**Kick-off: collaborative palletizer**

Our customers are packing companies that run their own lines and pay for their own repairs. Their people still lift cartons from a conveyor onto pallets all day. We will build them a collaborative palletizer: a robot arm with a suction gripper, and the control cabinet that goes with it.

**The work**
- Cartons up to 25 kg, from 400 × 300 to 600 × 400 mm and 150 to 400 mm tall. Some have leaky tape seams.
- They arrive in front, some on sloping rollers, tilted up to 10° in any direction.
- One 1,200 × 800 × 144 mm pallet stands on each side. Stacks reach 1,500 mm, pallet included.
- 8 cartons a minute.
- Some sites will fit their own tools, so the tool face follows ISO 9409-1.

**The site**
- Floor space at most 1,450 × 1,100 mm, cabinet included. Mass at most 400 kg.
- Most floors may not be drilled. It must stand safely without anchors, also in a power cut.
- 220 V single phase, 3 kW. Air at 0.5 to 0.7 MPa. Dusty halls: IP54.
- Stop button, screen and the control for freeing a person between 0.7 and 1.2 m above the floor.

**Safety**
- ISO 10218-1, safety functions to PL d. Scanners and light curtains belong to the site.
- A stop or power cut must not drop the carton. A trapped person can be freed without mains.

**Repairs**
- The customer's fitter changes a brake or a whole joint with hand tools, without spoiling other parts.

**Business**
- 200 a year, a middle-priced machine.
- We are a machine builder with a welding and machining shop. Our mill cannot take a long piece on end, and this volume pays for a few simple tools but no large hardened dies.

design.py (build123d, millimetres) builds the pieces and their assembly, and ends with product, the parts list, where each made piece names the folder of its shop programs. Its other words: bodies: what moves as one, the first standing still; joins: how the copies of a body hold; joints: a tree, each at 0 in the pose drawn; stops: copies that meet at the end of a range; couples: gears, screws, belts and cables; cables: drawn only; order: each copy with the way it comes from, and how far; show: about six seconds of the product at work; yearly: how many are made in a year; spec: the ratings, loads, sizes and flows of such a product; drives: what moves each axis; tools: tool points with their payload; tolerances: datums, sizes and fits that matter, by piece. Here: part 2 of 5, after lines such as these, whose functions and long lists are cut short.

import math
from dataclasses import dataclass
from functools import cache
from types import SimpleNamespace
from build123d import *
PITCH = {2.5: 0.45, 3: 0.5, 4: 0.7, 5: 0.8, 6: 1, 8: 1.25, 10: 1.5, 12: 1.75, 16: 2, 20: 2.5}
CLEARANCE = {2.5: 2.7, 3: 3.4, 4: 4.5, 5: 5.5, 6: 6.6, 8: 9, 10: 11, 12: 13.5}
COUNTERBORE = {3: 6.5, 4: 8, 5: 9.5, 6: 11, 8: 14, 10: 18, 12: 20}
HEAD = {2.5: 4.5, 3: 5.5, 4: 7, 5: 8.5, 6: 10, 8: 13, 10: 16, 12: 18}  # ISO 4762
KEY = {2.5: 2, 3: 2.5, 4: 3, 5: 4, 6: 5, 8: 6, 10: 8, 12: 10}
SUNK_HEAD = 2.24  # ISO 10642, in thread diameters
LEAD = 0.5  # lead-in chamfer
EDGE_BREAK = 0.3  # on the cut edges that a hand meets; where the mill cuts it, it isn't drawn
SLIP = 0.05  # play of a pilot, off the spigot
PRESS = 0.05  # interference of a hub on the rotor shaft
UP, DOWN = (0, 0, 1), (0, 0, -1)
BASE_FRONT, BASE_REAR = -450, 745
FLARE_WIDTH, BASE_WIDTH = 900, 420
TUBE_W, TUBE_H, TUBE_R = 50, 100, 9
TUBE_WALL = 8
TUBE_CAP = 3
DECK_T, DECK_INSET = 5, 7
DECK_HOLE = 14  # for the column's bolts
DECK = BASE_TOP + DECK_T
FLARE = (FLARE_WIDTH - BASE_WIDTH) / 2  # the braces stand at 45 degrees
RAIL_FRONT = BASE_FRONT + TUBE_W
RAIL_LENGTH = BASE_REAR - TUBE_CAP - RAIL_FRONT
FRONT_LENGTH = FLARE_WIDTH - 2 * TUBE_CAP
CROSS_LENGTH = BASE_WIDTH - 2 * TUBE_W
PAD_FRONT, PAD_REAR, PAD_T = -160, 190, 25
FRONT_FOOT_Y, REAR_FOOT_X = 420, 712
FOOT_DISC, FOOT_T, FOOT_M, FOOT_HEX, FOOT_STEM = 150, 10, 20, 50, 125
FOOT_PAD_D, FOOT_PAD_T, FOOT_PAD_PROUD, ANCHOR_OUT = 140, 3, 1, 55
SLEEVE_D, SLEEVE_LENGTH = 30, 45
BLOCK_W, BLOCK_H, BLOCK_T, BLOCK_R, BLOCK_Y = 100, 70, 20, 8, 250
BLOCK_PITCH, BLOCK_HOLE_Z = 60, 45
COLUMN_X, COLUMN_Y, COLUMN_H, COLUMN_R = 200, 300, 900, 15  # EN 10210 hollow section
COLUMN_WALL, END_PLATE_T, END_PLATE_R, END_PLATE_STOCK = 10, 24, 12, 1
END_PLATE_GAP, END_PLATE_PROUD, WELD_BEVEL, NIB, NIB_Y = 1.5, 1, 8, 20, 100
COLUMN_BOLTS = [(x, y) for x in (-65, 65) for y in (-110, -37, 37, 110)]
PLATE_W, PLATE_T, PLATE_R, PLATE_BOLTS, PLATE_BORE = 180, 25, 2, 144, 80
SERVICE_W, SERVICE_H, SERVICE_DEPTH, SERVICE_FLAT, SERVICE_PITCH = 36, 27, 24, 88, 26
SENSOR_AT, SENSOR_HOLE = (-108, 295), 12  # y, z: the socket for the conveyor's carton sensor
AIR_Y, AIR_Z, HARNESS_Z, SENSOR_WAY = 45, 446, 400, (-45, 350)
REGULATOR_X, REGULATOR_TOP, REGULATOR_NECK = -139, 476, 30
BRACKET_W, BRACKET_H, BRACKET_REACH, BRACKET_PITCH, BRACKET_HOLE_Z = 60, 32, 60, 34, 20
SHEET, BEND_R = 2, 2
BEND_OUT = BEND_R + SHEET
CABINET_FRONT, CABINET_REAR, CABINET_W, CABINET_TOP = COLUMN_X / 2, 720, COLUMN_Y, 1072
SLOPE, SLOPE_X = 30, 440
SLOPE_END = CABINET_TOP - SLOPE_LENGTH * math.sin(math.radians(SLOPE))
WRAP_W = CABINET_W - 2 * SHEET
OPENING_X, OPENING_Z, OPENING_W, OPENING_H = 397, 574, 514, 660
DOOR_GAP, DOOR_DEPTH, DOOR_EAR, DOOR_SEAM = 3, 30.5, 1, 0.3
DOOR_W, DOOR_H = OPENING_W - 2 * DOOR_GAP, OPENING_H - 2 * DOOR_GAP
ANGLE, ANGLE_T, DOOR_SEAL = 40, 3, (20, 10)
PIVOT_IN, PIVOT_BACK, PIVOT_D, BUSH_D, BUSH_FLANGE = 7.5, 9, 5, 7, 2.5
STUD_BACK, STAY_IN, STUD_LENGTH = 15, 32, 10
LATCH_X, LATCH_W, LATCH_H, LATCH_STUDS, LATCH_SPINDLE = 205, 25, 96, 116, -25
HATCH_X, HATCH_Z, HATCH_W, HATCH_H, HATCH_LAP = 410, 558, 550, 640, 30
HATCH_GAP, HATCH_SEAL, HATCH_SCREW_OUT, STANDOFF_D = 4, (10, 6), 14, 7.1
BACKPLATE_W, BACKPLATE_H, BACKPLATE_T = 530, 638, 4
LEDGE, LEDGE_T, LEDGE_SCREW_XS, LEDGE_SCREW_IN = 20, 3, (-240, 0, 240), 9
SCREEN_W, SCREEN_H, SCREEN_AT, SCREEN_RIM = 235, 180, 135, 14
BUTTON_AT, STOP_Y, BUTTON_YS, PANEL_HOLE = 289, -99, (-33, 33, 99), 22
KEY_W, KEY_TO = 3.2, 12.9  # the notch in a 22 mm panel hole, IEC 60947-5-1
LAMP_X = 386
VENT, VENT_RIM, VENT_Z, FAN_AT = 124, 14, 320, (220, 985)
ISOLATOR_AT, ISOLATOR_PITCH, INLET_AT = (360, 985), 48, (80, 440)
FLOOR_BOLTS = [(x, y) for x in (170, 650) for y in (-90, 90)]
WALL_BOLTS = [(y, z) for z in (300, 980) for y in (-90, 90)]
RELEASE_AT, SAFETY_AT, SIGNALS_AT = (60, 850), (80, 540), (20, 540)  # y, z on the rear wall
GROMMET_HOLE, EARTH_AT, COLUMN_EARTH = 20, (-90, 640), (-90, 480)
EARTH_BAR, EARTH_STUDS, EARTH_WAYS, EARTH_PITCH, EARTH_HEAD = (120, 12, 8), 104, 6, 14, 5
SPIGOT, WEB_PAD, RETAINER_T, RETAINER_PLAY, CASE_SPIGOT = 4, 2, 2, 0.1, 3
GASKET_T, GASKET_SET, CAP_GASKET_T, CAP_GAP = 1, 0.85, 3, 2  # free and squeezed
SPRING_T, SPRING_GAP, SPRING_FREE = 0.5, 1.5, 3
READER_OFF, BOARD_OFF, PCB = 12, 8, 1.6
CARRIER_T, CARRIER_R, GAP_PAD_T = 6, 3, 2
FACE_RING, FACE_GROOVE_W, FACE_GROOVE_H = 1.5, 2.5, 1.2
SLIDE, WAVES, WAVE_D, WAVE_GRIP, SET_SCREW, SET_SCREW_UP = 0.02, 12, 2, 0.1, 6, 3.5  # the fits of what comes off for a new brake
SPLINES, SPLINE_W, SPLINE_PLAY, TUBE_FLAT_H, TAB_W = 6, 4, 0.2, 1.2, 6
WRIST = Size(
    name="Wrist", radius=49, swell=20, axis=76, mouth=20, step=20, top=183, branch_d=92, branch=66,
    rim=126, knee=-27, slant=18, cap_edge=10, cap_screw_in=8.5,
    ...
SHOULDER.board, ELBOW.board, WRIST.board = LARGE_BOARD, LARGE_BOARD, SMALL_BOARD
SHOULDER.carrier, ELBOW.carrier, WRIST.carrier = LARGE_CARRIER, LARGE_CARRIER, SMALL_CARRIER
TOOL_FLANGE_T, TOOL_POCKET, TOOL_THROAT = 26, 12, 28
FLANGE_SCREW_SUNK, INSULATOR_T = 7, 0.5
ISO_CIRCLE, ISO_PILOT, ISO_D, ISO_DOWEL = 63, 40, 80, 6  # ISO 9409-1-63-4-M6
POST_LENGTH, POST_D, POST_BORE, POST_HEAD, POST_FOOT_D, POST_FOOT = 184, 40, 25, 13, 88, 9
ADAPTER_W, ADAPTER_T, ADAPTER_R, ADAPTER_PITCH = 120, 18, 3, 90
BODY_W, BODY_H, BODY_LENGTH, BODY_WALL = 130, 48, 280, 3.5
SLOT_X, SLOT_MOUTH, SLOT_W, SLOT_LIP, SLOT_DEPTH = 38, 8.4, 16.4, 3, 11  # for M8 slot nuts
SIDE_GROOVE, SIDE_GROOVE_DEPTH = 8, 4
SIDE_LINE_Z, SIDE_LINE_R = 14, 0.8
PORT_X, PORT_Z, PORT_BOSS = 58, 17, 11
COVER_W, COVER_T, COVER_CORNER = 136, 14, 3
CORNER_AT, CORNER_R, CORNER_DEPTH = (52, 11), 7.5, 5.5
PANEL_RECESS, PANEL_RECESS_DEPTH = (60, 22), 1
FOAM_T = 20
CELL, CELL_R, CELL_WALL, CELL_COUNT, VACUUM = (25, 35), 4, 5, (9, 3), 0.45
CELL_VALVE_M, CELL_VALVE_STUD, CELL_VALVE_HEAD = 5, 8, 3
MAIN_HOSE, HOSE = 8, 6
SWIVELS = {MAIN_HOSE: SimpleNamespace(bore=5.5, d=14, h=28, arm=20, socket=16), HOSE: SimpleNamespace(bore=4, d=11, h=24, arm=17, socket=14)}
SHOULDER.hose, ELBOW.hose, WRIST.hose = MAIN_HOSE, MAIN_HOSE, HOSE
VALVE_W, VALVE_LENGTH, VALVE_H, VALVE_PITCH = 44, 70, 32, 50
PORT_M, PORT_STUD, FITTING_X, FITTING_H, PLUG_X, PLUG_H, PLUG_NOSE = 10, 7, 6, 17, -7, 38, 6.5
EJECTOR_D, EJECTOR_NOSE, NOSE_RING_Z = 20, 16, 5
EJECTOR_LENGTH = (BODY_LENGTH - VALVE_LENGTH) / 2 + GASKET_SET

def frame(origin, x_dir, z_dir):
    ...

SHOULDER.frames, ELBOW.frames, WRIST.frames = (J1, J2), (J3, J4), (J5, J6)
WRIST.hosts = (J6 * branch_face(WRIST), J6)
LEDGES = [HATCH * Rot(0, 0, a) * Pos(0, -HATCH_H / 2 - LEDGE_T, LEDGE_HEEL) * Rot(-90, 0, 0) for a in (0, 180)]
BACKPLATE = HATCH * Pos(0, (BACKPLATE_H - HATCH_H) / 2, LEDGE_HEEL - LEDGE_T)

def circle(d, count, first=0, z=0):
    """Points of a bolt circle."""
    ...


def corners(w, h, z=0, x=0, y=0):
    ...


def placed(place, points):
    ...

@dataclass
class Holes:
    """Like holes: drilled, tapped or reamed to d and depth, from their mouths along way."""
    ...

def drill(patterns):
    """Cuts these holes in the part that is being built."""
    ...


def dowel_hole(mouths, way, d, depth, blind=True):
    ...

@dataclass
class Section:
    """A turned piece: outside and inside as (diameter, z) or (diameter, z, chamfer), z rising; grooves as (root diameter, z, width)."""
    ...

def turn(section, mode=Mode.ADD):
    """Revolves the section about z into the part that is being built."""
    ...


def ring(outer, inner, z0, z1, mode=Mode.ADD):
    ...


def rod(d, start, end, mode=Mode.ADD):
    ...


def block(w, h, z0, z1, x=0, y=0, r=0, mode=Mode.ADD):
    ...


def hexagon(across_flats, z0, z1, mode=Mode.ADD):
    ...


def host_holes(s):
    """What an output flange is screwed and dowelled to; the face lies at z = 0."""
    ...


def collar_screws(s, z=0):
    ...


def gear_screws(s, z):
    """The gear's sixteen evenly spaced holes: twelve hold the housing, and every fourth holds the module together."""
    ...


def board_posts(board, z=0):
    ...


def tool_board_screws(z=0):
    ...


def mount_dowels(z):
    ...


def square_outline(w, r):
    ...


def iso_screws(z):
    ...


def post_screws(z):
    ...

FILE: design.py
def tool_flange_section():
    """The outer end is turned down to the standard's diameter, so that a tool can centre over it"""
    d, face = WRIST.branch_d, -TOOL_FLANGE_T
    return Section([(ISO_D, face, 1.5), (ISO_D, -TOOL_POCKET), (d, -TOOL_POCKET, LEAD), (d, 0, LEAD)],
                   [(ISO_PILOT, face, LEAD), (ISO_PILOT, face + 6), (TOOL_THROAT, face + 6), (TOOL_THROAT, -TOOL_POCKET, LEAD), (WRIST.pilot, -TOOL_POCKET), (WRIST.pilot, 0, LEAD)])


def tool_flange_holes():
    """From the gear's side, and the ISO 9409-1 face."""
    (_, dowel), m = host_holes(WRIST), WRIST.collar_m
    return ([dowel, Holes("board screws", tool_board_screws(-TOOL_POCKET), DOWN, 2.5, 5.2, "tap", True)],
            [Holes("tool screws", iso_screws(-TOOL_FLANGE_T), UP, 6, 14, "tap", True), dowel_hole(circle(ISO_CIRCLE, 1, 0, -TOOL_FLANGE_T), UP, ISO_DOWEL - 0.02, 8),
             Holes("flange screws", collar_screws(WRIST, -TOOL_FLANGE_T), UP, CLEARANCE[m], TOOL_FLANGE_T, counterbore=(COUNTERBORE[m], FLANGE_SCREW_SUNK))])


def make_tool_flange():
    with BuildPart() as flange:
        turn(tool_flange_section())
        for patterns in tool_flange_holes():
            drill(patterns)
    return flange.part


def post_section():
    pilot, end = ISO_PILOT - SLIP, -POST_LENGTH
    return Section(
        [(pilot, end - SPIGOT, LEAD), (pilot, end), (POST_FOOT_D, end, LEAD), (POST_FOOT_D, end + POST_FOOT, LEAD), (POST_D, end + POST_FOOT),
         (POST_D, -POST_HEAD), (ISO_D, -POST_HEAD, LEAD), (ISO_D, 0, LEAD), (pilot, 0), (pilot, SPIGOT, LEAD)],
        [(POST_BORE, end - SPIGOT), (POST_BORE, SPIGOT)])


def post_holes():
    """In the head, and in the foot, where four plain holes let the head's screws and their key through."""
    return ([Holes("tool screws", iso_screws(0), DOWN, CLEARANCE[6], POST_HEAD), dowel_hole(circle(ISO_CIRCLE, 1), DOWN, ISO_DOWEL + 0.03, POST_HEAD, False)],
            [Holes("adapter screws", post_screws(-POST_LENGTH), UP, 6, POST_FOOT, "tap"), Holes("key holes", iso_screws(-POST_LENGTH), UP, COUNTERBORE[6], POST_FOOT)])


def make_tool_post():
    with BuildPart() as post:
        turn(post_section())
        for patterns in post_holes():
            drill(patterns)
    return post.part


def slot_screws(z):
    return corners(ADAPTER_PITCH, 2 * SLOT_X, z)


def adapter_holes():
    """From above, and from below."""
    return ([Holes("slot screws", slot_screws(0), DOWN, CLEARANCE[8], ADAPTER_T, counterbore=(COUNTERBORE[8], 8.3)), Holes("hose way", [(0, 0, 0)], DOWN, POST_BORE, ADAPTER_T)],
            [Holes("post screws", post_screws(-ADAPTER_T), UP, CLEARANCE[6], ADAPTER_T, counterbore=(COUNTERBORE[6], 7))])


def make_gripper_adapter():
    with BuildPart() as plate:
        extrude(square_outline(ADAPTER_W, ADAPTER_R), -ADAPTER_T)
        turn(Section([(ISO_PILOT, -SPIGOT - 1), (ISO_PILOT, -LEAD), (ISO_PILOT + 2 * LEAD, 0)], [(0, -SPIGOT - 1), (0, 0)]), Mode.SUBTRACT)
        for patterns in adapter_holes():
            drill(patterns)
    return plate.part


def cover_screws(z=0):
    return corners(2 * PORT_X, 2 * PORT_Z, z)


def gripper_chamber():
    """The vacuum chamber's outline, clear of the slots, side grooves and screw ports"""
    with BuildSketch() as chamber:
        Rectangle(BODY_W - 2 * BODY_WALL, BODY_H - 2 * BODY_WALL)
        with Locations((-SLOT_X, BODY_H / 2), (SLOT_X, BODY_H / 2)):
            Rectangle(SLOT_W + 2 * SLOT_LIP, 2 * (SLOT_DEPTH + SLOT_LIP), mode=Mode.SUBTRACT)
        with Locations((-BODY_W / 2, 0), (BODY_W / 2, 0)):
            Rectangle(2 * (SIDE_GROOVE_DEPTH + BODY_WALL), SIDE_GROOVE + 2 * BODY_WALL, mode=Mode.SUBTRACT)
        with Locations(corners(BODY_W, BODY_H)):
            Rectangle(BODY_W - 2 * PORT_X + PORT_BOSS, BODY_H - 2 * PORT_Z + PORT_BOSS, mode=Mode.SUBTRACT)
        fillet(chamber.vertices(), 1.5)
    return chamber.sketch


def gripper_section():
    with BuildSketch() as section:
        RectangleRounded(BODY_W, BODY_H, 2)
        add(gripper_chamber(), mode=Mode.SUBTRACT)
        with Locations((-SLOT_X, BODY_H / 2), (SLOT_X, BODY_H / 2)):
            Rectangle(SLOT_MOUTH, 2 * SLOT_DEPTH, mode=Mode.SUBTRACT)
            with Locations((0, -(SLOT_LIP + SLOT_DEPTH) / 2)):
                RectangleRounded(SLOT_W, SLOT_DEPTH - SLOT_LIP, 0.5, mode=Mode.SUBTRACT)
        with Locations((-BODY_W / 2, 0), (BODY_W / 2, 0)):
            RectangleRounded(2 * SIDE_GROOVE_DEPTH, SIDE_GROOVE, 1, mode=Mode.SUBTRACT)
        with Locations(corners(BODY_W, 2 * SIDE_LINE_Z)):
            Circle(SIDE_LINE_R, mode=Mode.SUBTRACT)
        with Locations(cover_screws()):
            Circle((5 - PITCH[5]) / 2, mode=Mode.SUBTRACT)
    return section.sketch


def suction_cells():
    """The middle of each cell, (along, across)."""
    along, across = ([(k - (count - 1) / 2) * (size + CELL_WALL) for k in range(count)] for size, count in zip(CELL, CELL_COUNT))
    return [(x, y) for y in across for x in along]


def cell_valves():
    return [(x, y, -BODY_H / 2) for x, y in suction_cells()]


def valve_screws(z):
    return [(-VALVE_PITCH / 2, 0, z), (VALVE_PITCH / 2, 0, z)]


GRIPPER_ENDS = [frame((side * BODY_LENGTH / 2, 0, 0), (0, side, 0), (side, 0, 0)) for side in (1, -1)]


def gripper_body_holes():
    """From below, from above, and the threads in the screw ports."""
    ports = Holes("cover screws", cover_screws(), DOWN, 5, 14, "tap")
    return ([Holes("cell valves", cell_valves(), UP, CELL_VALVE_M, BODY_WALL, "tap")],
            [Holes("hose way", [(0, 0, BODY_H / 2)], DOWN, POST_BORE, BODY_WALL),
             Holes("valve screws", valve_screws(BODY_H / 2), DOWN, CLEARANCE[4], BODY_WALL, countersink=SUNK_HEAD * 4 + 0.2)],
            [ports.moved(end) for end in GRIPPER_ENDS])


def make_gripper_body():
    with BuildPart() as body:
        extrude(Plane.YZ * gripper_section(), BODY_LENGTH / 2, both=True)
        for patterns in gripper_body_holes():
            drill(patterns)
    return body.part


def cover_outline():
    with BuildSketch() as outline:
        RectangleRounded(COVER_W, BODY_H, COVER_CORNER)
    return outline.sketch


def cover_recess():
    with BuildSketch() as recess:
        SlotOverall(*PANEL_RECESS)
    return recess.sketch


def end_cover_holes():
    """From outside, and from inside."""
    return ([Holes("cover screws", cover_screws(COVER_T), DOWN, CLEARANCE[5], COVER_T)],
            [Holes("ejector", [(0, 0, 0)], UP, EJECTOR_NOSE, COVER_T)])


def make_end_cover():
    """Its corners step back for the screws' heads, and a shallow panel lies round the ejector's outlet."""
    with BuildPart() as cover:
        extrude(cover_outline(), COVER_T)
        for x, y, _ in corners(2 * CORNER_AT[0] + BODY_H, 2 * CORNER_AT[1] + BODY_H):
            block(BODY_H, BODY_H, COVER_T - CORNER_DEPTH, COVER_T, x, y, CORNER_R, Mode.SUBTRACT)
        extrude(Plane.XY.offset(COVER_T) * cover_recess(), -PANEL_RECESS_DEPTH, mode=Mode.SUBTRACT)
        for patterns in end_cover_holes():
            drill(patterns)
        Cone(EJECTOR_NOSE / 2 + LEAD, EJECTOR_NOSE / 2, LEAD, align=(Align.CENTER, Align.CENTER, Align.MIN), mode=Mode.SUBTRACT)
    return cover.part


def cover_gasket_outline():
    with BuildSketch() as outline:
        RectangleRounded(BODY_W, BODY_H, 2)
        RectangleRounded(VALVE_W, EJECTOR_D + 6, 3, mode=Mode.SUBTRACT)
        with Locations(cover_screws()):
            Circle(CLEARANCE[5] / 2, mode=Mode.SUBTRACT)
    return outline.sketch


def make_cover_gasket():
    with BuildPart() as gasket:
        extrude(cover_gasket_outline(), GASKET_T)
    return gasket.part


def foam_outline():
    with BuildSketch() as outline:
        RectangleRounded(BODY_LENGTH + 10, BODY_W, 3)
        with Locations(suction_cells()):
            RectangleRounded(*CELL, CELL_R, mode=Mode.SUBTRACT)
    return outline.sketch


def make_foam_pad():
    with BuildPart() as pad:
        extrude(foam_outline(), FOAM_T)
    return pad.part


# ================================================================ base
def base_tube(length):
    """100 x 50 tube along x, about its middle."""
    with BuildSketch(Plane.YZ) as section:
        RectangleRounded(TUBE_W, TUBE_H, TUBE_R)
        RectangleRounded(TUBE_W - 2 * TUBE_WALL, TUBE_H - 2 * TUBE_WALL, TUBE_R - TUBE_WALL, mode=Mode.SUBTRACT)
    extrude(section.sketch, length / 2, both=True)


def sleeve_holes(places):
    return [Holes("foot sleeves", [(x, 0, -TUBE_H / 2) for x in places], UP, SLEEVE_D, TUBE_WALL + 1)]


def vent_hole():
    return [Holes("vent", [(0, 0, -TUBE_H / 2)], UP, 6, TUBE_WALL + 1)]


FRONT_SLEEVES = (-FRONT_FOOT_Y, FRONT_FOOT_Y)
RAIL_SLEEVES = (REAR_FOOT_X - RAIL_FRONT - RAIL_LENGTH / 2,)
BRACE_LENGTH = FLARE * math.sqrt(2) - TUBE_W


def make_front_tube():
    with BuildPart() as tube:
        base_tube(FRONT_LENGTH)
        drill(sleeve_holes(FRONT_SLEEVES) + vent_hole())
    return tube.part


def make_side_rail():
    with BuildPart() as tube:
        base_tube(RAIL_LENGTH)
        drill(sleeve_holes(RAIL_SLEEVES) + vent_hole())
    return tube.part


def make_cross_tube():
    with BuildPart() as tube:
        base_tube(CROSS_LENGTH)
        drill(vent_hole())
    return tube.part


def make_flare_brace():
    with BuildPart() as tube:
        base_tube(BRACE_LENGTH + 2 * TUBE_W)
        for side in (-1, 1):
            split(bisect_by=Plane((side * BRACE_LENGTH / 2, 0, 0), z_dir=(side, 1, 0)), keep=Keep.BOTTOM)
        drill(vent_hole())
    return tube.part


def tube_cap_outline():
    with BuildSketch() as outline:
        RectangleRounded(TUBE_W - 1, TUBE_H - 1, TUBE_R - 0.5)
    return outline.sketch


def make_tube_cap():
    with BuildPart() as cap:
        extrude(tube_cap_outline(), TUBE_CAP)
    return cap.part


def deck_holes():
    return [Holes("cabinet bolts", [(x, y, DECK_T) for x, y in FLOOR_BOLTS], DOWN, 5, DECK_T, "tap")]


def deck_outline():
    slant = DECK_INSET * math.tan(math.radians(22.5))
    half = [(BASE_FRONT + DECK_INSET, FLARE_WIDTH / 2 - DECK_INSET), (RAIL_FRONT - slant, FLARE_WIDTH / 2 - DECK_INSET),
            (RAIL_FRONT + FLARE - slant, BASE_WIDTH / 2 - DECK_INSET), (BASE_REAR - DECK_INSET, BASE_WIDTH / 2 - DECK_INSET)]
    with BuildSketch() as outline:
        Polygon(*[(x, -y) for x, y in half], *half[::-1], align=None)
        fillet(outline.vertices(), 4)
        with Locations(COLUMN_BOLTS):
            Circle(DECK_HOLE / 2, mode=Mode.SUBTRACT)
    return outline.sketch


def make_deck():
    with BuildPart() as deck:
        extrude(deck_outline(), DECK_T)
        drill(deck_holes())
    return deck.part


def pad_outline():
    with BuildSketch() as outline:
        with Locations(((PAD_FRONT + PAD_REAR) / 2, 0)):
            RectangleRounded(PAD_REAR - PAD_FRONT, CROSS_LENGTH, 8)
    return outline.sketch


def pad_holes():
    return [Holes("column bolts", [(x, y, PAD_T) for x, y in COLUMN_BOLTS], DOWN, CLEARANCE[12], PAD_T),
            Holes("room for the cabinet's bolts", [(x, y, PAD_T) for x, y in FLOOR_BOLTS if x < PAD_REAR], DOWN, CLEARANCE[8], PAD_T)]


def make_column_pad():
    with BuildPart() as pad:
        extrude(pad_outline(), PAD_T)
        drill(pad_holes())
    return pad.part


def sleeve_section():
    """The lower chamfer takes the weld, which is dressed flush."""
    core = FOOT_M - PITCH[FOOT_M]
    return Section([(SLEEVE_D - 0.3, 0, 2.5), (SLEEVE_D - 0.3, SLEEVE_LENGTH, 1)], [(core, 0), (core, SLEEVE_LENGTH)])


def sleeve_thread():
    return [Holes("foot stem", [(0, 0, 0)], UP, FOOT_M, SLEEVE_LENGTH, "tap")]


def make_foot_sleeve():
    with BuildPart() as sleeve:
        turn(sleeve_section())
        drill(sleeve_thread())
    return sleeve.part


def block_outline():
    with BuildSketch() as outline:
        RectangleRounded(BLOCK_W, BLOCK_H, BLOCK_R)
    return outline.sketch


def block_holes():
    return [Holes("pallet guide", [(side * BLOCK_PITCH / 2, BLOCK_HOLE_Z - BLOCK_H / 2, BLOCK_T) for side in (-1, 1)], DOWN, 10, BLOCK_T, "tap")]


def make_front_block():
    with BuildPart() as plate:
        extrude(block_outline(), BLOCK_T)
        drill(block_holes())
    return plate.part


# ================================================================ column
GROMMET_WAYS = [(AIR_Y, AIR_Z), (0, HARNESS_Z), SENSOR_WAY]


def column_holes():
    front, rear = -COLUMN_X / 2, COLUMN_X / 2
    bracket = [(front, side * BRACKET_PITCH / 2, REGULATOR_TOP + BRACKET_HOLE_Z - DECK) for side in (-1, 1)]
    return [Holes("air line and sensor socket", [(front, AIR_Y, AIR_Z - DECK), (front, SENSOR_AT[0], SENSOR_AT[1] - DECK)], (1, 0, 0), SENSOR_HOLE, COLUMN_WALL),
            Holes("bracket screws", bracket, (1, 0, 0), 5, COLUMN_WALL, "tap"),
            Holes("grommets", [(rear, y, z - DECK) for y, z in GROMMET_WAYS], (-1, 0, 0), 25, COLUMN_WALL),
            Holes("earth screw", [(rear, COLUMN_EARTH[0], COLUMN_EARTH[1] - DECK)], (-1, 0, 0), 6, COLUMN_WALL, "tap"),
            Holes("cabinet bolts", [(rear, y, z - DECK) for y, z in WALL_BOLTS], (-1, 0, 0), 8, COLUMN_WALL, "tap")]


def make_column_tube():
    with BuildPart() as tube:
        block(COLUMN_X, COLUMN_Y, END_PLATE_PROUD, COLUMN_H - END_PLATE_PROUD, r=COLUMN_R)
        chamfer(tube.edges().filter_by(Plane.XY), EDGE_BREAK)
        block(COLUMN_X - 2 * COLUMN_WALL, COLUMN_Y - 2 * COLUMN_WALL, 0, COLUMN_H, r=COLUMN_R - COLUMN_WALL, mode=Mode.SUBTRACT)
        drill(column_holes())
    return tube.part


def end_plate_outline():
    """Three nibs lie against two walls, and keep the weld's root open."""
    w, h = (size - 2 * (COLUMN_WALL + END_PLATE_GAP) for size in (COLUMN_X, COLUMN_Y))
    with BuildSketch() as outline:
        RectangleRounded(w, h, END_PLATE_R)
        with Locations((-w / 2, -NIB_Y), (-w / 2, NIB_Y)):
            Rectangle(2 * END_PLATE_GAP, NIB)
        with Locations((0, -h / 2)):
            Rectangle(NIB, 2 * END_PLATE_GAP)
        Circle(PLATE_BORE / 2, mode=Mode.SUBTRACT)
    return outline.sketch


def bevel_foot():
    """Where the end plates' bevel would meet the tube's walls."""
    with BuildSketch() as foot:
        RectangleRounded(COLUMN_X - 2 * COLUMN_WALL, COLUMN_Y - 2 * COLUMN_WALL, END_PLATE_R + END_PLATE_GAP)
    return foot.sketch


def column_head_holes():
    return [Holes("mount bolts", corners(PLATE_BOLTS, PLATE_BOLTS, END_PLATE_T), DOWN, 12, END_PLATE_T, "tap"), dowel_hole(mount_dowels(END_PLATE_T), DOWN, 8.03, END_PLATE_T, False)]


def column_sole_holes():
    return [Holes("column bolts", [(x, y, 0) for x, y in COLUMN_BOLTS], UP, 12, END_PLATE_T, "tap")]


def make_end_plate(holes, seat):
    """The bevel round the seat takes a weld of its depth, whose bead stays below the seat"""
    with BuildPart() as plate:
        extrude(bevel_foot(), END_PLATE_T)
        chamfer(plate.faces().sort_by(Axis.Z)[seat].edges(), WELD_BEVEL + END_PLATE_GAP)
        extrude(end_plate_outline(), END_PLATE_T, mode=Mode.INTERSECT)
        drill(holes)
    return plate.part


def make_column_head():
    return make_end_plate(column_head_holes(), -1)


def make_column_sole():
    return make_end_plate(column_sole_holes(), 0)


def folded(points, width):
    """Sheet along a line of outside corners in the x-z plane; the metal lies to the right of the line."""
    with BuildSketch(Plane.XZ) as section:
        ways = [(Vector(b) - Vector(a)).normalized() for a, b in zip(points, points[1:])]
        rights = [Vector(w.Y, -w.X) for w in ways]
        mitres = [rights[0], *((a + b) / (1 + a.dot(b)) for a, b in zip(rights, rights[1:])), rights[-1]]
        inner = [Vector(p) + m * SHEET for p, m in zip(points, mitres)]
        Polygon(*inner, *points[::-1], align=None)
        for bends, r in ((points[1:-1], BEND_OUT), (inner[1:-1], BEND_R)):
            fillet([section.vertices().sort_by_distance(Vector(p))[0] for p in bends], r)
    extrude(section.sketch, width / 2, both=True)


def panel_faces(line):
    """Each face of a bent panel: x runs along the line from its first corner, z points out."""
    return [frame((x0, 0, z0), (x1 - x0, 0, z1 - z0), (z0 - z1, 0, x1 - x0)) for (x0, z0), (x1, z1) in zip(line, line[1:])]


def pierce(line, cutouts):
    for face, sketch in zip(panel_faces(line), cutouts):
        extrude(face * sketch, SHEET + 1, both=True, mode=Mode.SUBTRACT)


def rounds(d, points):
    with BuildSketch() as cut:
        with Locations([p[:2] for p in points]):
            Circle(d / 2)
    return cut.sketch


BRACKET_LINE = [(0, BRACKET_H), (0, 0), (-BRACKET_REACH, 0)]


def bracket_cutouts():
    return [rounds(CLEARANCE[5], [(BRACKET_H - BRACKET_HOLE_Z, side * BRACKET_PITCH / 2) for side in (-1, 1)]),
            rounds(REGULATOR_NECK + 0.5, [(-REGULATOR_X - COLUMN_X / 2, 0)])]


def make_regulator_bracket():
    with BuildPart() as bracket:
        folded(BRACKET_LINE, BRACKET_W)
        pierce(BRACKET_LINE, bracket_cutouts())
    return bracket.part


# ================================================================ cabinet
HOOD_LINE = [(CABINET_FRONT, CABINET_TOP), (SLOPE_X, CABINET_TOP), (CABINET_REAR, SLOPE_END), (CABINET_REAR, DECK)]
TRAY_LINE = [(CABINET_REAR - SHEET, DECK), (CABINET_FRONT, DECK), (CABINET_FRONT, CABINET_TOP - SHEET)]
_, DESK, REAR_WALL = panel_faces(HOOD_LINE)


def window(w, h, rim, x, y):
    """The cut-out for a flanged unit w x h, and the four holes for its screws."""
    with BuildSketch() as cut:
        with Locations((x, y)):
            RectangleRounded(w - 2 * rim, h - 2 * rim, 2)
            with Locations(corners(w - rim, h - rim)):
                Circle(CLEARANCE[4] / 2)
    return cut.sketch

def panel_holes(points):
    with BuildSketch() as cut:
        with Locations(points):
            Circle(PANEL_HOLE / 2 + 0.2)
            Rectangle(KEY_TO, KEY_W, align=(Align.MIN, Align.CENTER))
    return cut.sketch


def hood_cutouts():
    """For the top, the slope and the rear wall"""
    buttons = [(BUTTON_AT, y) for y in (STOP_Y, *BUTTON_YS)]
    return [panel_holes([(LAMP_X - CABINET_FRONT, 0)]),
            window(SCREEN_H, SCREEN_W, SCREEN_RIM, SCREEN_AT, 0) + panel_holes(buttons),
            window(VENT, VENT, VENT_RIM, SLOPE_END - VENT_Z, 0) + panel_holes([(SLOPE_END - z, y) for y, z in (INLET_AT, RELEASE_AT, SAFETY_AT, SIGNALS_AT)])]


def earth_studs(z=0):
    return [(side * EARTH_STUDS / 2, 0, z) for side in (-1, 1)]


def tray_cutouts():
    """For the floor and the wall against the column"""
    return [rounds(CLEARANCE[6], [(CABINET_REAR - SHEET - x, y) for x, y in FLOOR_BOLTS]),
            rounds(CLEARANCE[8], [(z - DECK, y) for y, z in WALL_BOLTS]) + rounds(GROMMET_HOLE, [(z - DECK, y) for y, z in GROMMET_WAYS])
            + rounds(6, [(EARTH_AT[1] + x - DECK, EARTH_AT[0]) for x, _, _ in earth_studs()]) + rounds(CLEARANCE[6], [(COLUMN_EARTH[1] - DECK, COLUMN_EARTH[0])])]


def make_cabinet_hood():
    with BuildPart() as hood:
        folded(HOOD_LINE, WRAP_W)
        pierce(HOOD_LINE, hood_cutouts())
    return hood.part


def make_cabinet_tray():
    with BuildPart() as tray:
        folded(TRAY_LINE, WRAP_W)
        pierce(TRAY_LINE, tray_cutouts())
    return tray.part


def side_outline():
    with BuildSketch() as outline:
        Polygon((CABINET_FRONT, DECK), *HOOD_LINE[::-1], align=None)
        fillet(outline.vertices().filter_by(lambda v: v.X > CABINET_FRONT + 1 and v.Y > DECK + 1), BEND_OUT)
    return outline.sketch


def door_side_outline():
    with BuildSketch() as outline:
        add(side_outline())
        with Locations((OPENING_X, OPENING_Z)):
            RectangleRounded(OPENING_W, OPENING_H, 1, mode=Mode.SUBTRACT)
    return outline.sketch


def hatch_screws(z=0):
    w, h = HATCH_W + 2 * HATCH_SCREW_OUT, HATCH_H + 2 * HATCH_SCREW_OUT
    return [(a * w / 2, b * h / 2, z) for a in (-1, 0, 1) for b in (-1, 0, 1) if a or b]


def hatch_side_outline():
    with BuildSketch() as outline:
        add(side_outline())
        with Locations((HATCH_X, HATCH_Z)):
            RectangleRounded(HATCH_W, HATCH_H, 5, mode=Mode.SUBTRACT)
            add(rounds(STANDOFF_D, hatch_screws()), mode=Mode.SUBTRACT)
        add(window(VENT, VENT, VENT_RIM, *FAN_AT), mode=Mode.SUBTRACT)
        add(rounds(PANEL_HOLE + 0.4, [ISOLATOR_AT]), mode=Mode.SUBTRACT)
        add(rounds(CLEARANCE[4], corners(ISOLATOR_PITCH, ISOLATOR_PITCH, 0, *ISOLATOR_AT)), mode=Mode.SUBTRACT)
    return outline.sketch


def make_door_side():
    with BuildPart() as side:
        extrude(door_side_outline(), SHEET)
    return side.part


def make_hatch_side():
    with BuildPart() as side:
        extrude(hatch_side_outline(), SHEET)
    return side.part


def ledge_holes():
    return [Holes("backplate screws", [(x, 0, LEDGE_T + LEDGE_SCREW_IN) for x in LEDGE_SCREW_XS], (0, 1, 0), 5, LEDGE_T, "tap")]


def make_backplate_ledge():
    """An angle along x, welded inside the service opening: the backplate stands on the lower one and leans against both"""
    with BuildPart() as ledge:
        with BuildSketch(Plane.YZ):
            Rectangle(LEDGE, LEDGE, align=Align.MIN)
            with Locations((LEDGE_T, LEDGE_T)):
                Rectangle(LEDGE, LEDGE, align=Align.MIN, mode=Mode.SUBTRACT)
        extrude(amount=HATCH_W / 2, both=True)
        drill(ledge_holes())
    return ledge.part


def backplate_screws(z=0):
    return [(x, y, z) for ledge in LEDGES for x, y, _ in placed(BACKPLATE.inverse() * ledge, ledge_holes()[0].mouths)]


COVER_EARTH = (-230, EARTH_AT[1] - HATCH_Z)


def hatch_outline():
    with BuildSketch() as outline:
        RectangleRounded(HATCH_W + 2 * HATCH_LAP, HATCH_H + 2 * HATCH_LAP, 5)
        add(rounds(CLEARANCE[5], hatch_screws()), mode=Mode.SUBTRACT)
        add(rounds(4, [COVER_EARTH]), mode=Mode.SUBTRACT)
    return outline.sketch


def make_service_cover():
    with BuildPart() as cover:
        extrude(hatch_outline(), SHEET)
    return cover.part


# What the backplate carries: x, y, width, height and depth; the flanged units take four M4 each
FLANGED = {"Drive supply": (-150, 140, 178, 278, 64), "Controller": (62, 205, 220, 130, 80), "Braking shunt": (50, 75, 165, 60, 40),
           "Mains filter": (180, -235, 60, 100, 45), "Air valve": (-190, -235, 60, 80, 50), "Buffer battery": (220, 110, 80, 200, 110)}
RAILS = ((0, -90), (0, -235))
RAIL_LENGTHS = (460, 290)
ON_RAIL = {"Breaker": (200, -90, 36, 85, 70), "Control supply": (145, -90, 60, 120, 110), "Safety relay": (85, -90, 45, 100, 110),
           "Contactor": (30, -90, 45, 80, 85), "Safety controller": (-77, -90, 45, 100, 110), "IO module": (-165, -90, 120, 100, 70), "Terminal block": (0, -235, 120, 50, 45),
           "Bus breaker": (82, -235, 36, 85, 70), "Rail converter": (122, -235, 32, 125, 100), "Inrush limiter": (-84, -235, 40, 85, 70), "Fuse terminal": (-118, -235, 18, 60, 55)}
CONTACTOR_PITCH, UNIT_FLANGE = -55, 12


def flange_screws(name, z=0):
    x, y, w, h, _ = FLANGED[name]
    return corners(w - 16, h + UNIT_FLANGE, z, x, y)


def rail_screws(z=0):
    return [(x + side * (length / 2 - 8), y, z) for (x, y), length in zip(RAILS, RAIL_LENGTHS) for side in (-1, 1)]


def backplate_outline():
    with BuildSketch() as outline:
        RectangleRounded(BACKPLATE_W, BACKPLATE_H, 5)
        add(rounds(CLEARANCE[5], backplate_screws()), mode=Mode.SUBTRACT)
    return outline.sketch


def backplate_holes():
    return [Holes("units and rails", [p for name in FLANGED for p in flange_screws(name)] + rail_screws(), DOWN, 4, BACKPLATE_T, "tap")]


def make_backplate():
    with BuildPart() as plate:
        extrude(backplate_outline(), -BACKPLATE_T)
        drill(backplate_holes())
    return plate.part


def frame_angle(opening):
    """Mitred angle along x, its heel at y = z = 0: one leg lines the opening, the other is the seal's land."""
    length = opening + 2 * ANGLE_T
    with BuildSketch(Plane.YZ) as section:
        Rectangle(ANGLE, ANGLE, align=Align.MIN)
        with Locations((ANGLE_T, ANGLE_T)):
            Rectangle(ANGLE, ANGLE, align=Align.MIN, mode=Mode.SUBTRACT)
    extrude(section.sketch, length / 2, both=True)
    for side in (-1, 1):
        split(bisect_by=Plane((side * length / 2, 0, 0), z_dir=(side, 1, 0)), keep=Keep.BOTTOM)


PIVOT_X = DOOR_W / 2 - PIVOT_IN
HEEL = SHEET + ANGLE
LAND = HEEL - ANGLE_T


def rail_holes():
    """A hinge pin's seat at each end, so that the rail serves above and below, and the stay's stud in the middle."""
    return [Holes("hinge pins", [(side * PIVOT_X, 0, HEEL - PIVOT_BACK) for side in (-1, 1)], (0, 1, 0), PIVOT_D - 0.02, ANGLE_T, "ream"),
            Holes("stay stud", [(0, STAY_IN, 0)], UP, 4, ANGLE_T)]


def make_frame_rail():
    with BuildPart() as rail:
        frame_angle(OPENING_W)
        drill(rail_holes())
    return rail.part


def make_frame_jamb():
    with BuildPart() as jamb:
        frame_angle(OPENING_H)
    return jamb.part


def latch_studs(z=0):
    return [(LATCH_X, side * LATCH_STUDS / 2, z) for side in (-1, 1)]


def door_cutouts():
    with BuildSketch() as cut:
        with Locations((LATCH_X, 0)):
            RectangleRounded(LATCH_W + 0.4, LATCH_H + 0.4, 1)
        add(rounds(4, latch_studs()))
    return cut.sketch


# The stay's stud in the top flange, and the earth stud in the flange by the hinge
DOOR_STUDS = [frame((0, DOOR_H / 2, -STUD_BACK), (1, 0, 0), (0, -1, 0)), frame((-DOOR_W / 2, EARTH_AT[1] - OPENING_Z, -STUD_BACK), UP, (1, 0, 0))]


def door_holes():
    return [*(Holes("hinge bush", [(-PIVOT_X, side * DOOR_H / 2, -PIVOT_BACK)], (0, -side, 0), BUSH_D, SHEET, "ream") for side in (-1, 1)),
            *(Holes("stud", [(0, 0, 0)], UP, 4, SHEET).moved(place) for place in DOOR_STUDS)]


def make_door():
    """A pan whose face lies at z = 0. Its flanges run on to meet in the corners, which are welded shut with their reliefs; the beads aren't drawn"""
    with BuildPart() as across:
        folded([(-DOOR_W / 2, -DOOR_DEPTH), (-DOOR_W / 2, 0), (DOOR_W / 2, 0), (DOOR_W / 2, -DOOR_DEPTH)], DOOR_H - 2 * BEND_OUT)
    with BuildPart() as upright:
        folded([(-DOOR_H / 2, -DOOR_DEPTH), (-DOOR_H / 2, 0), (DOOR_H / 2, 0), (DOOR_H / 2, -DOOR_DEPTH)], DOOR_W - 2 * BEND_OUT)
    with BuildPart() as door:
        add(across.part)
        add(upright.part, rotation=(0, 0, 90))
        for side in (-1, 1):
            block(DOOR_W - 2 * DOOR_EAR, SHEET, -DOOR_DEPTH, -BEND_OUT - DOOR_EAR, y=side * (DOOR_H - SHEET) / 2)
            block(SHEET, DOOR_H - 2 * (SHEET + DOOR_SEAM), -DOOR_DEPTH, -BEND_OUT - DOOR_EAR, x=side * (DOOR_W - SHEET) / 2)
        extrude(door_cutouts(), -SHEET, mode=Mode.SUBTRACT)
        drill(door_holes())
    return door.part


# ================================================================ bought pieces: fasteners
def shank(m, top, tip):
    return [(m, tip, min(0.12 * m, 0.6)), (m, top)]


@cache
def make_cap_screw(m, length):
    with BuildPart() as screw:
        turn(Section([*shank(m, 0, -length), (HEAD[m], 0), (HEAD[m], m, m / 10)], [(0, -length), (0, m)]))
        hexagon(KEY[m], 0.45 * m, m, Mode.SUBTRACT)
    return screw.part


@cache
def make_sunk_screw(m, length):
    with BuildPart() as screw:
        turn(Section([*shank(m, (1 - SUNK_HEAD) * m / 2, -length), (SUNK_HEAD * m, 0)], [(0, -length), (0, 0)]))
        hexagon(KEY[m - 1], -0.44 * m, 0, Mode.SUBTRACT)
    return screw.part


@cache
def make_button_screw(m, length):
    with BuildPart() as screw:
        turn(Section([*shank(m, 0, -length), (1.9 * m, 0), (1.9 * m, 0.08 * m), (1.72 * m, 0.22 * m), (0.77 * m, 0.55 * m)], [(0, -length), (0, 0.55 * m)]))
        hexagon(0.6 * m, 0.22 * m, m, Mode.SUBTRACT)
    return screw.part


def make_set_screw(m, length):
    with BuildPart() as screw:
        turn(Section([*shank(m, -m / 2, -length), (m, 0, m / 10)], [(0, -length), (0, 0)]))
        hexagon(m / 2, -2 * m / 3, 0, Mode.SUBTRACT)
    return screw.part


def make_nut(m, across_flats, height):
    with BuildPart() as nut:
        hexagon(across_flats, 0, height)
        turn(Section([(1.17 * across_flats, 0, across_flats / 12), (1.17 * across_flats, height, across_flats / 12)], [(m, 0), (m, height)]), Mode.INTERSECT)
    return nut.part


def make_lock_nut():
    """ISO 7040 M6, with its insert in a round collar."""
    with BuildPart() as nut:
        hexagon(10, 0, 5.2)
        turn(Section([(9.4, 5.2), (9.4, 7, 0.7)], [(0, 5.2), (0, 7)]))
        ring(6, 0, 0, 7, Mode.SUBTRACT)
    return nut.part


def make_round(outside, bore=0):
    """A plain turned shape from its outside, (diameter, z) rising."""
    with BuildPart() as piece:
        turn(Section(outside, [(bore, outside[0][1]), (bore, outside[-1][1])]))
    return piece.part


def make_dowel(d, length):
    return make_round([(d, 0, d / 10), (d, length, d / 10)])


def make_stud(m, length):
    return make_round([(m, 0), (m, length, m / 10)])


def make_o_ring(bore, cord):
    with BuildPart() as seal:
        Torus((bore + cord) / 2, cord / 2)
    return seal.part


SPACER_STUD, SPACER_THREAD = 6, 6.5


@cache
def make_spacer(length):
    with BuildPart() as spacer:
        hexagon(5.5, 0, length)
        ring(3, 0, -SPACER_STUD, 0)
        ring(3, 0, length - SPACER_THREAD, length, Mode.SUBTRACT)
    return spacer.part


def output_screws(s, z):
    return circle(s.output_circle, 12, 15, z)


def ring_screws(s):
    return Holes("output screws", output_screws(s, s.ring_top), DOWN, CLEARANCE[s.m], s.ring_top)


def make_flexspline(s):
    cup, top, web = s.cup_d - 1.6, s.spline_top - 0.5, s.hat_top - 0.6
    with BuildPart() as hat:
        turn(Section([(s.gear_d, s.flange_t), (s.gear_d, s.hat_top), (s.cup_d, s.hat_top), (s.cup_d, top)], [(s.hat_bore, s.flange_t), (s.hat_bore, web), (cup, web), (cup, top)]))
        drill([ring_screws(s)])
    return hat.part


def roller_track(s, d):
    middle, deep = (s.hat_top + s.ring_top) / 2, s.m / 2 + 1
    return [(d, middle - deep), (d + 2 * deep, middle), (d, middle + deep)]


def make_output_bearing_outer(s):
    d = s.race_d + 0.2
    with BuildPart() as race:
        turn(Section([(s.gear_d, s.hat_top), (s.gear_d, s.ring_top, LEAD)], [(d, s.hat_top), *roller_track(s, d), (d, s.ring_top)]))
        drill([ring_screws(s)])
    return race.part


def make_output_bearing_inner(s):
    """The inner ring, with the crossed rollers."""
    d, bore, low = s.race_d, s.cup_d + 5, s.hat_top + 1
    with BuildPart() as race:
        turn(Section([(d, low), *roller_track(s, d), (d, s.ring_top)], [(bore, low), (bore, s.ring_top)]))
        drill([Holes("gear screws", sum(gear_screws(s, s.ring_top), []), DOWN, s.m, s.ring_top - low, "tap")])
    return race.part


def make_circular_spline(s):
    with BuildPart() as spline:
        ring(s.spline_d, s.cup_d + 0.2, s.ring_top, s.spline_top)
        drill([Holes("gear screws", sum(gear_screws(s, s.spline_top), []), DOWN, CLEARANCE[s.m], s.spline_t)])
    return spline.part


def make_wave_generator(s):
    d, low, top = s.cup_d - 1.8, s.ring_top + 2, s.spline_top - 1
    with BuildPart() as cam:
        turn(Section([(d, low, LEAD), (d, top, LEAD), (s.shaft_d, top), (s.shaft_d, s.front_z)], [(s.hub_seat, low), (s.hub_seat, s.front_z)]))
        for z in (low, top - 2):  # the thin ball bearing round the cam
            ring(0.95 * d, 0.82 * d, z, z + 2, Mode.SUBTRACT)
    return cam.part


def make_input_seal(s):
    low, top = s.spline_top + 0.5, s.front_z - 1.5
    with BuildPart() as seal:
        ring(s.seal_d, s.shaft_d, low, top)
        ring(s.seal_d - 3, s.shaft_d + 2.5, low, top - 1.5, Mode.SUBTRACT)
    return seal.part


def make_tube_seal(s):
    """A V-ring, stretched onto the output tube; its lip runs on the end of the rotor shaft and keeps the grease from the encoders."""
    (section, height), lip = s.v_ring, s.ring_top + 2.3
    low, neck, bore, body = lip - height, lip - height / 2, round(0.97 * s.tube_d, 1), s.tube_d + 2 * section
    with BuildPart() as seal:
        turn(Section([(body, low), (body - 1, neck), (s.tube_d + 2.4, neck), (s.hub_seat - 1.5, lip)], [(bore, low), (bore, neck + 0.3), (s.hub_seat - 3, lip)]))
    return seal.part


def make_wiper(s):
    """A U-section, moulded 2 % small and drawn as stretched into the output flange's groove. Its thin lip points outward, so the housing smooths it down as it is lowered."""
    root, lip, low, top = s.wiper_root - 0.1, s.nose_bore + 0.2, s.wiper_z + 0.1, s.wiper_z + s.wiper_w - 0.1
    leg = (lip - root) / 4
    with BuildPart() as seal:
        turn(Section([(root + leg, low), (root + leg, top - s.wiper_w / 3), (lip - leg, low), (lip, low + 0.2), (s.gear_d, top)], [(root, low), (root, top)]))
    return seal.part


def make_gap_pad(s):
    with BuildPart() as pad:
        block(*s.carrier.pad, s.carrier_top, s.carrier_top + GAP_PAD_T, s.carrier.pad_x)
    return pad.part


def make_bearing_inner(sizes, z):
    bore, outside, width = sizes
    with BuildPart() as race:
        ring(bore + 0.32 * (outside - bore), bore, z, z + width)
    return race.part


def make_bearing_outer(sizes, z):
    """The outer ring, with balls and seals."""
    bore, outside, width = sizes
    with BuildPart() as race:
        ring(outside, outside - 0.32 * (outside - bore), z, z + width)
        ring(outside, bore + 0.32 * (outside - bore) + 0.1, z + 0.3, z + width - 0.3)
    return race.part


def make_wave_spring(s):
    d, low, rise = s.rear[1] - 0.4, s.rear_top - 0.1, SPRING_GAP + 0.2 - SPRING_T
    bow = (d ** 2 / 4 + rise ** 2) / (2 * rise)
    with BuildPart() as spring:
        ring(d, d - 3.6, low - 1, low + SPRING_FREE)
        for radius, mode in ((bow, Mode.INTERSECT), (bow - SPRING_T, Mode.SUBTRACT)):
            rod(2 * radius, (0, -d, low + bow), (0, d, low + bow), mode)
    return spring.part


def make_stator(s):
    bore = s.rotor_d + 1
    with BuildPart() as stator:
        ring(s.stator_d, bore, s.stack_z, s.stack_top)
        turn(Section([(s.stator_d - 5, s.stack_z - s.end_turns, 1), (s.stator_d - 5, s.stack_top + s.end_turns, 1)],
                     [(bore + 2, s.stack_z - s.end_turns, 1), (bore + 2, s.stack_top + s.end_turns, 1)]))
    return stator.part


def make_magnet_rotor(s):
    with BuildPart() as rotor:
        ring(s.rotor_d, s.shaft_d, s.stack_z, s.stack_top)
    return rotor.part


def brake_screw(s):
    """Its length, and the height of its seat in the brake."""
    length = max(stock for stock in (16, 20, 25) if stock < s.brake_t + s.brake_m - 1)
    return length, s.case_top + length - 2 * s.brake_m + 1


def make_brake(s):
    with BuildPart() as brake:
        turn(Section([(s.rear[1] - SLIP, s.case_top - 1.5, 0.3), (s.rear[1] - SLIP, s.case_top), (s.case_d - 2, s.case_top), (s.case_d - 2, s.brake_top, LEAD)],
                     [(s.hub_seat + 5, s.case_top - 1.5), (s.hub_seat + 5, s.brake_top)]))
        ring(s.brake_circle - s.brake_m - 3, 0, s.case_top + 3, s.case_top + 6.4, Mode.SUBTRACT)
        drill([Holes("screws", circle(s.brake_circle, 3, 0, s.brake_top), DOWN, CLEARANCE[s.brake_m], s.brake_t, counterbore=(HEAD[s.brake_m] + 0.5, s.brake_top - brake_screw(s)[1])),
               Holes("posts", board_posts(s, s.brake_top), DOWN, 3, SPACER_STUD + 1, "tap")])
    return brake.part


def brake_spline(s, play=0):
    with BuildSketch() as spline:
        Circle(s.hub_seat / 2 + 1.4 + play)
        with PolarLocations(s.hub_seat / 2, SPLINES):
            Rectangle(2 * (2.1 + play), SPLINE_W + 2 * play)
    return spline.sketch


def make_brake_hub(s):
    """It stays on the rotor shaft; the brake with its disc slides off over it."""
    with BuildPart() as hub:
        extrude(Plane.XY.offset(s.case_top + 1) * brake_spline(s), s.brake_t)
        ring(s.hub_seat, 0, s.case_top, s.shaft_top, Mode.SUBTRACT)
    return hub.part


def make_brake_disc(s):
    """It floats on the hub's splines; behind the gear their play is 0.015 degrees at most."""
    with BuildPart() as disc:
        ring(s.brake_circle - s.brake_m - 4, 0, s.case_top + 3.2, s.case_top + 6.2)
        extrude(Plane.XY.offset(s.case_top) * brake_spline(s, SPLINE_PLAY), s.brake_t, mode=Mode.SUBTRACT)
    return disc.part


def ring_screw(s):
    """The top of the set screw that holds the motor's encoder ring; z points out toward the swell, where the rim is low."""
    return frame(((s.hub_seat + PRESS) / 2 + SET_SCREW, 0, s.brake_top + SET_SCREW_UP), UP, (1, 0, 0))


def ring_screw_ends(s):
    return [(d / 2, 0, s.brake_top + SET_SCREW_UP) for d in (s.track[1], s.hub_seat)]


def make_motor_encoder_ring(s):
    """Slides on the shaft. Its step reaches under the output ring, and draws that off the tube with it."""
    low, seat, track = s.brake_top + 1, s.hub_seat + PRESS + SLIDE, s.track[0] + 1.5
    with BuildPart() as hub:
        turn(Section([(s.track[1], low), (s.track[1], s.track_top)],
                     [(seat, low, 0.3), (seat, s.shaft_top), (s.shaft_bore + 2, s.shaft_top), (s.shaft_bore + 2, s.shaft_top + 1), (track, s.shaft_top + 1), (track, s.track_top)]))
        rod(3, ring_screw_ends(s)[0], (0, 0, s.brake_top + SET_SCREW_UP), Mode.SUBTRACT)
    return hub.part


def make_output_encoder_ring(s):
    """Centred by its neck, keyed by a tab on the tube's flat, and held by the springy waves of a tolerance ring in its bore: it is pushed on and drawn off by hand."""
    bore, low = s.tip_journal + SLIDE, s.tube_shoulder
    with BuildPart() as hub:
        ring(s.track[0], bore, low, s.track_top)
        ring(s.tip[0] + 1.8, bore, s.track_top, s.carrier_z)
        block(1, TAB_W, low - TUBE_FLAT_H + 0.2, low, x=s.tube_flat + SLIDE + 0.5)
        ring(bore + 1, 0, low + 0.5, s.track_top - 0.5, Mode.SUBTRACT)
        for x, y, z in circle(s.tip_journal + WAVE_D - 2 * WAVE_GRIP, WAVES, 0, low + 0.5):
            rod(WAVE_D, (x, y, z), (x, y, s.track_top - 0.5))
    return hub.part


def make_encoder_reader(s):
    with BuildPart() as reader:
        ring(s.post_circle + 8, s.tube_d + 2, s.reader_z, s.reader_z + PCB)
        drill([Holes("posts", board_posts(s, s.reader_z), UP, 3.2, PCB)])
        block(4, 4, s.reader_z - 1, s.reader_z, x=(s.track[0] + s.track[1]) / 4)
        block(4, 4, s.reader_z - 1, s.reader_z, y=(s.tube_d + s.track[0]) / 4 + 1)
    return reader.part


def make_socket(board, name):
    """A keyed socket with its plug in it, in the board's coordinates."""
    (x, y), (w, h, tall) = board.sockets[name]
    root = PCB if tall > 0 else 0
    with BuildPart() as socket:
        block(w, h, *sorted((root, root + tall)), x, y)
        chamfer(socket.edges().filter_by(Axis.Z).group_by(Axis.Y)[-1], min(w, h) / 5)
    return socket.part


# ================================================================ bought pieces: tool and station
def make_slot_nut():
    with BuildPart() as nut:
        block(22, SLOT_W - 0.6, -7, 0)
        ring(8, 0, -7, 0, Mode.SUBTRACT)
    return nut.part


VALVE_TOP = BODY_H / 2 - BODY_WALL


EJECTOR_PORTS = [((side * VALVE_LENGTH / 2, 0, 0), (side * (VALVE_LENGTH / 2 - PORT_STUD - 2), 0, 0)) for side in (1, -1)]
AIR_PORT = ((FITTING_X, 0, VALVE_TOP), (FITTING_X, 0, VALVE_TOP - PORT_STUD - 2))


def make_valve_block():
    """With an ejector screwed into each end, it slides into the body as one cartridge"""
    with BuildPart() as valves:
        block(VALVE_LENGTH, VALVE_W, VALVE_TOP - VALVE_H, VALVE_TOP, r=3)
        drill([Holes("screws", valve_screws(VALVE_TOP), DOWN, 4, 10, "tap")])
        for port in (*EJECTOR_PORTS, AIR_PORT):
            rod(PORT_M, *port, Mode.SUBTRACT)
        rod(PLUG_NOSE, (PLUG_X, 0, VALVE_TOP), (PLUG_X, 0, VALVE_TOP - PORT_STUD), Mode.SUBTRACT)  # sunk M8 snap-in socket, IEC 61076-2-104
    return valves.part


def make_gripper_fitting():
    with BuildPart() as fitting:
        add(make_round([(PORT_M, -PORT_STUD, 0.5), (PORT_M, 0), (12, 0), (12, FITTING_H - 3, 0.5), (8, FITTING_H - 3), (8, FITTING_H - 1), (10, FITTING_H - 1), (10, FITTING_H)], 4))
        ring(HOSE, 0, 3, FITTING_H, Mode.SUBTRACT)
    return fitting.part


def make_gripper_plug():
    return make_round([(PLUG_NOSE, -PORT_STUD, 0.5), (PLUG_NOSE, 0), (9, 0), (9, 12), (8, 12), (8, PLUG_H - 10), (5, PLUG_H)])


def make_cell_valve():
    with BuildPart() as valve:
        hexagon(8, -CELL_VALVE_HEAD, 0)
        ring(CELL_VALVE_M, 0, 0, CELL_VALVE_STUD)
        ring(2, 0, -CELL_VALVE_HEAD, CELL_VALVE_STUD, Mode.SUBTRACT)
    return valve.part


def swivel_port(hose):
    return SWIVELS[hose].h - SWIVELS[hose].d / 2


def make_air_swivel(arm_hose, foot_hose):
    """A rotary elbow under each cap, as wide inside as its hoses. The hose in the joint's bore is pushed into its foot, which turns with it;
    the next hose is pushed into its arm, and is pulled out to lift the drive board off"""
    arm, foot, port = SWIVELS[arm_hose], SWIVELS[foot_hose], swivel_port(arm_hose)
    with BuildPart() as swivel:
        add(make_round([(foot.d, 0, 1), (foot.d, port)]))
        add(make_round([(arm.d, arm.h - arm.d, 1), (arm.d, arm.h, 1)]))
        rod(arm.d - 1, (0, 0, port), (-arm.arm, 0, port))
        rod(arm_hose, (arm.socket - arm.arm, 0, port), (-arm.arm, 0, port), Mode.SUBTRACT)
        rod(arm.bore, (0, 0, port), (-arm.arm, 0, port), Mode.SUBTRACT)
        ring(foot_hose, 0, 0, foot.socket, Mode.SUBTRACT)
        ring(foot.bore, 0, foot.socket, port + arm.bore / 2 + 0.5, Mode.SUBTRACT)
    return swivel.part


NOSE_RING = EJECTOR_NOSE - 2 * FACE_GROOVE_H - 0.1


def make_ejector():
    """Screwed into the valve block. The end cover slips over its nose, through whose silencer it blows out; with the cover off it unscrews by hand."""
    back, nose, root = -EJECTOR_LENGTH, EJECTOR_NOSE - 0.1, EJECTOR_NOSE - 2 * FACE_GROOVE_H
    with BuildPart() as ejector:
        turn(Section([(PORT_M, back - PORT_STUD, 0.5), (PORT_M, back), (EJECTOR_D, back, 1), (EJECTOR_D, -2, 1), (nose, -2), (nose, COVER_T - PANEL_RECESS_DEPTH, 1)],
                     [(4, back - PORT_STUD), (4, -30), (10, -5), (10, COVER_T - PANEL_RECESS_DEPTH)], [(root, NOSE_RING_Z - FACE_GROOVE_W / 2, FACE_GROOVE_W)]))
        rod(8, (0, 0, -35), (EJECTOR_D, 0, -35), Mode.SUBTRACT)
    return ejector.part


def anchor_hole():
    """For an M12 floor anchor, on the side where a drill passes the base"""
    return [Holes("anchor", [(ANCHOR_OUT, 0, 0)], UP, CLEARANCE[12], FOOT_T)]


def make_levelling_foot():
    with BuildPart() as foot:
        turn(Section([(FOOT_DISC, FOOT_PAD_PROUD, 0.5), (FOOT_DISC, FOOT_T, 1.5), (FOOT_M + 10, FOOT_T), (FOOT_M + 4, FOOT_T + 6), (FOOT_M + 4, FOOT_HEX), (FOOT_M, FOOT_HEX), (FOOT_M, FOOT_STEM, 1.5)],
                     [(0, FOOT_PAD_PROUD), (0, FOOT_STEM)]))
        hexagon(30, FOOT_HEX, FOOT_HEX + 14)
        ring(FOOT_PAD_D, 0, 0, FOOT_PAD_T, Mode.SUBTRACT)
        drill(anchor_hole())
    return foot.part


def make_foot_pad():
    with BuildPart() as pad:
        ring(FOOT_PAD_D, 0, 0, FOOT_PAD_T)
        drill(anchor_hole())
    return pad.part


def make_service_socket():
    with BuildPart() as socket:
        block(SERVICE_W, SERVICE_H, 0, SERVICE_DEPTH, r=2)
        ring(14, 0, SERVICE_DEPTH - 8, SERVICE_DEPTH, Mode.SUBTRACT)
        drill([Holes("screws", [(side * SERVICE_PITCH / 2, 0, SERVICE_DEPTH) for side in (-1, 1)], DOWN, CLEARANCE[3], SERVICE_DEPTH, counterbore=(6, SERVICE_DEPTH - 5))])
    return socket.part


REGULATOR_BODY, BOWL_LENGTH = 60, 90
PORT_DROP = REGULATOR_TOP - AIR_Z


def make_regulator():
    with BuildPart() as body:
        block(50, 50, -REGULATOR_BODY, 0, r=8)
        turn(Section([(REGULATOR_NECK, 0), (REGULATOR_NECK, 10), (28, 10), (28, 38, 2)], [(0, 0), (0, 38)]))
        rod(48, (-30, 0, -PORT_DROP), (-51, 0, -PORT_DROP))  # gauge
        rod(20, (0, 0, -PORT_DROP), (-30, 0, -PORT_DROP))
        rod(16, (0, 0, -PORT_DROP), (0, AIR_Y + 8, -PORT_DROP))  # outlet elbow
        rod(14, (0, AIR_Y, -PORT_DROP), (18, AIR_Y, -PORT_DROP))
        rod(16.66, (0, -13, -PORT_DROP), (0, -25, -PORT_DROP), Mode.SUBTRACT)  # G3/8 inlet
    return body.part


def make_filter_bowl():
    end = -REGULATOR_BODY - BOWL_LENGTH
    with BuildPart() as bowl:
        turn(Section([(18, end - 8, 1), (18, end), (52, end, 4), (52, -REGULATOR_BODY)], [(0, end - 8), (0, end + 4), (46, end + 4), (46, -REGULATOR_BODY)]))
    return bowl.part


PANEL_THREAD, PANEL_DEPTH = 14, 36


def make_panel_unit(head):
    """For a 22 mm panel hole (IEC 60947-5-1), with this head outside and a key in the hole's notch."""
    with BuildPart() as unit:
        add(make_round([(PANEL_HOLE - 2, -PANEL_DEPTH), (PANEL_HOLE - 2, -PANEL_THREAD), (PANEL_HOLE, -PANEL_THREAD), (PANEL_HOLE, 0), *head]))
        block(KEY_TO - 0.2, KEY_W - 0.2, 0.2 - SHEET, 0, x=(KEY_TO - 0.2) / 2)
    return unit.part


def make_stop_button():
    return make_panel_unit([(28, 0), (28, 6), (16, 6), (16, 15), (34, 15), (34, 21), (28, 25), (14, 27)])


def make_push_button():
    return make_panel_unit([(27, 0), (27, 3, 1), (19, 3), (19, 4, 0.5)])


def make_mains_inlet():
    return make_panel_unit([(32, 0), (32, 4), (26, 4), (26, 20, 1)])


def make_release_switch():
    with BuildPart() as switch:
        add(make_panel_unit([(29, 0), (29, 4, 1), (20, 4), (20, 14, 1)]))
        block(9, 2, 6, 14, mode=Mode.SUBTRACT)  # key slot
    return switch.part


def make_panel_socket():
    """M12, IEC 61076-2-101, under its screw cap"""
    return make_panel_unit([(28, 0), (28, 3, 0.5), (16, 3), (16, 15, 1)])


def make_sensor_socket():
    """M8, IEC 61076-2-104, flush in the column's wall."""
    with BuildPart() as socket:
        add(make_round([(SENSOR_HOLE - 1, -COLUMN_WALL - 8), (SENSOR_HOLE + 0.15, -COLUMN_WALL - 4), (SENSOR_HOLE + 0.15, 0), (SENSOR_HOLE + 2, 0), (SENSOR_HOLE + 2, 1, 0.3)]))
        ring(8, 5.5, -7, 1, Mode.SUBTRACT)
    return socket.part


def earth_terminals(z):
    return [((k - (EARTH_WAYS - 1) / 2) * EARTH_PITCH, 0, z) for k in range(EARTH_WAYS)]
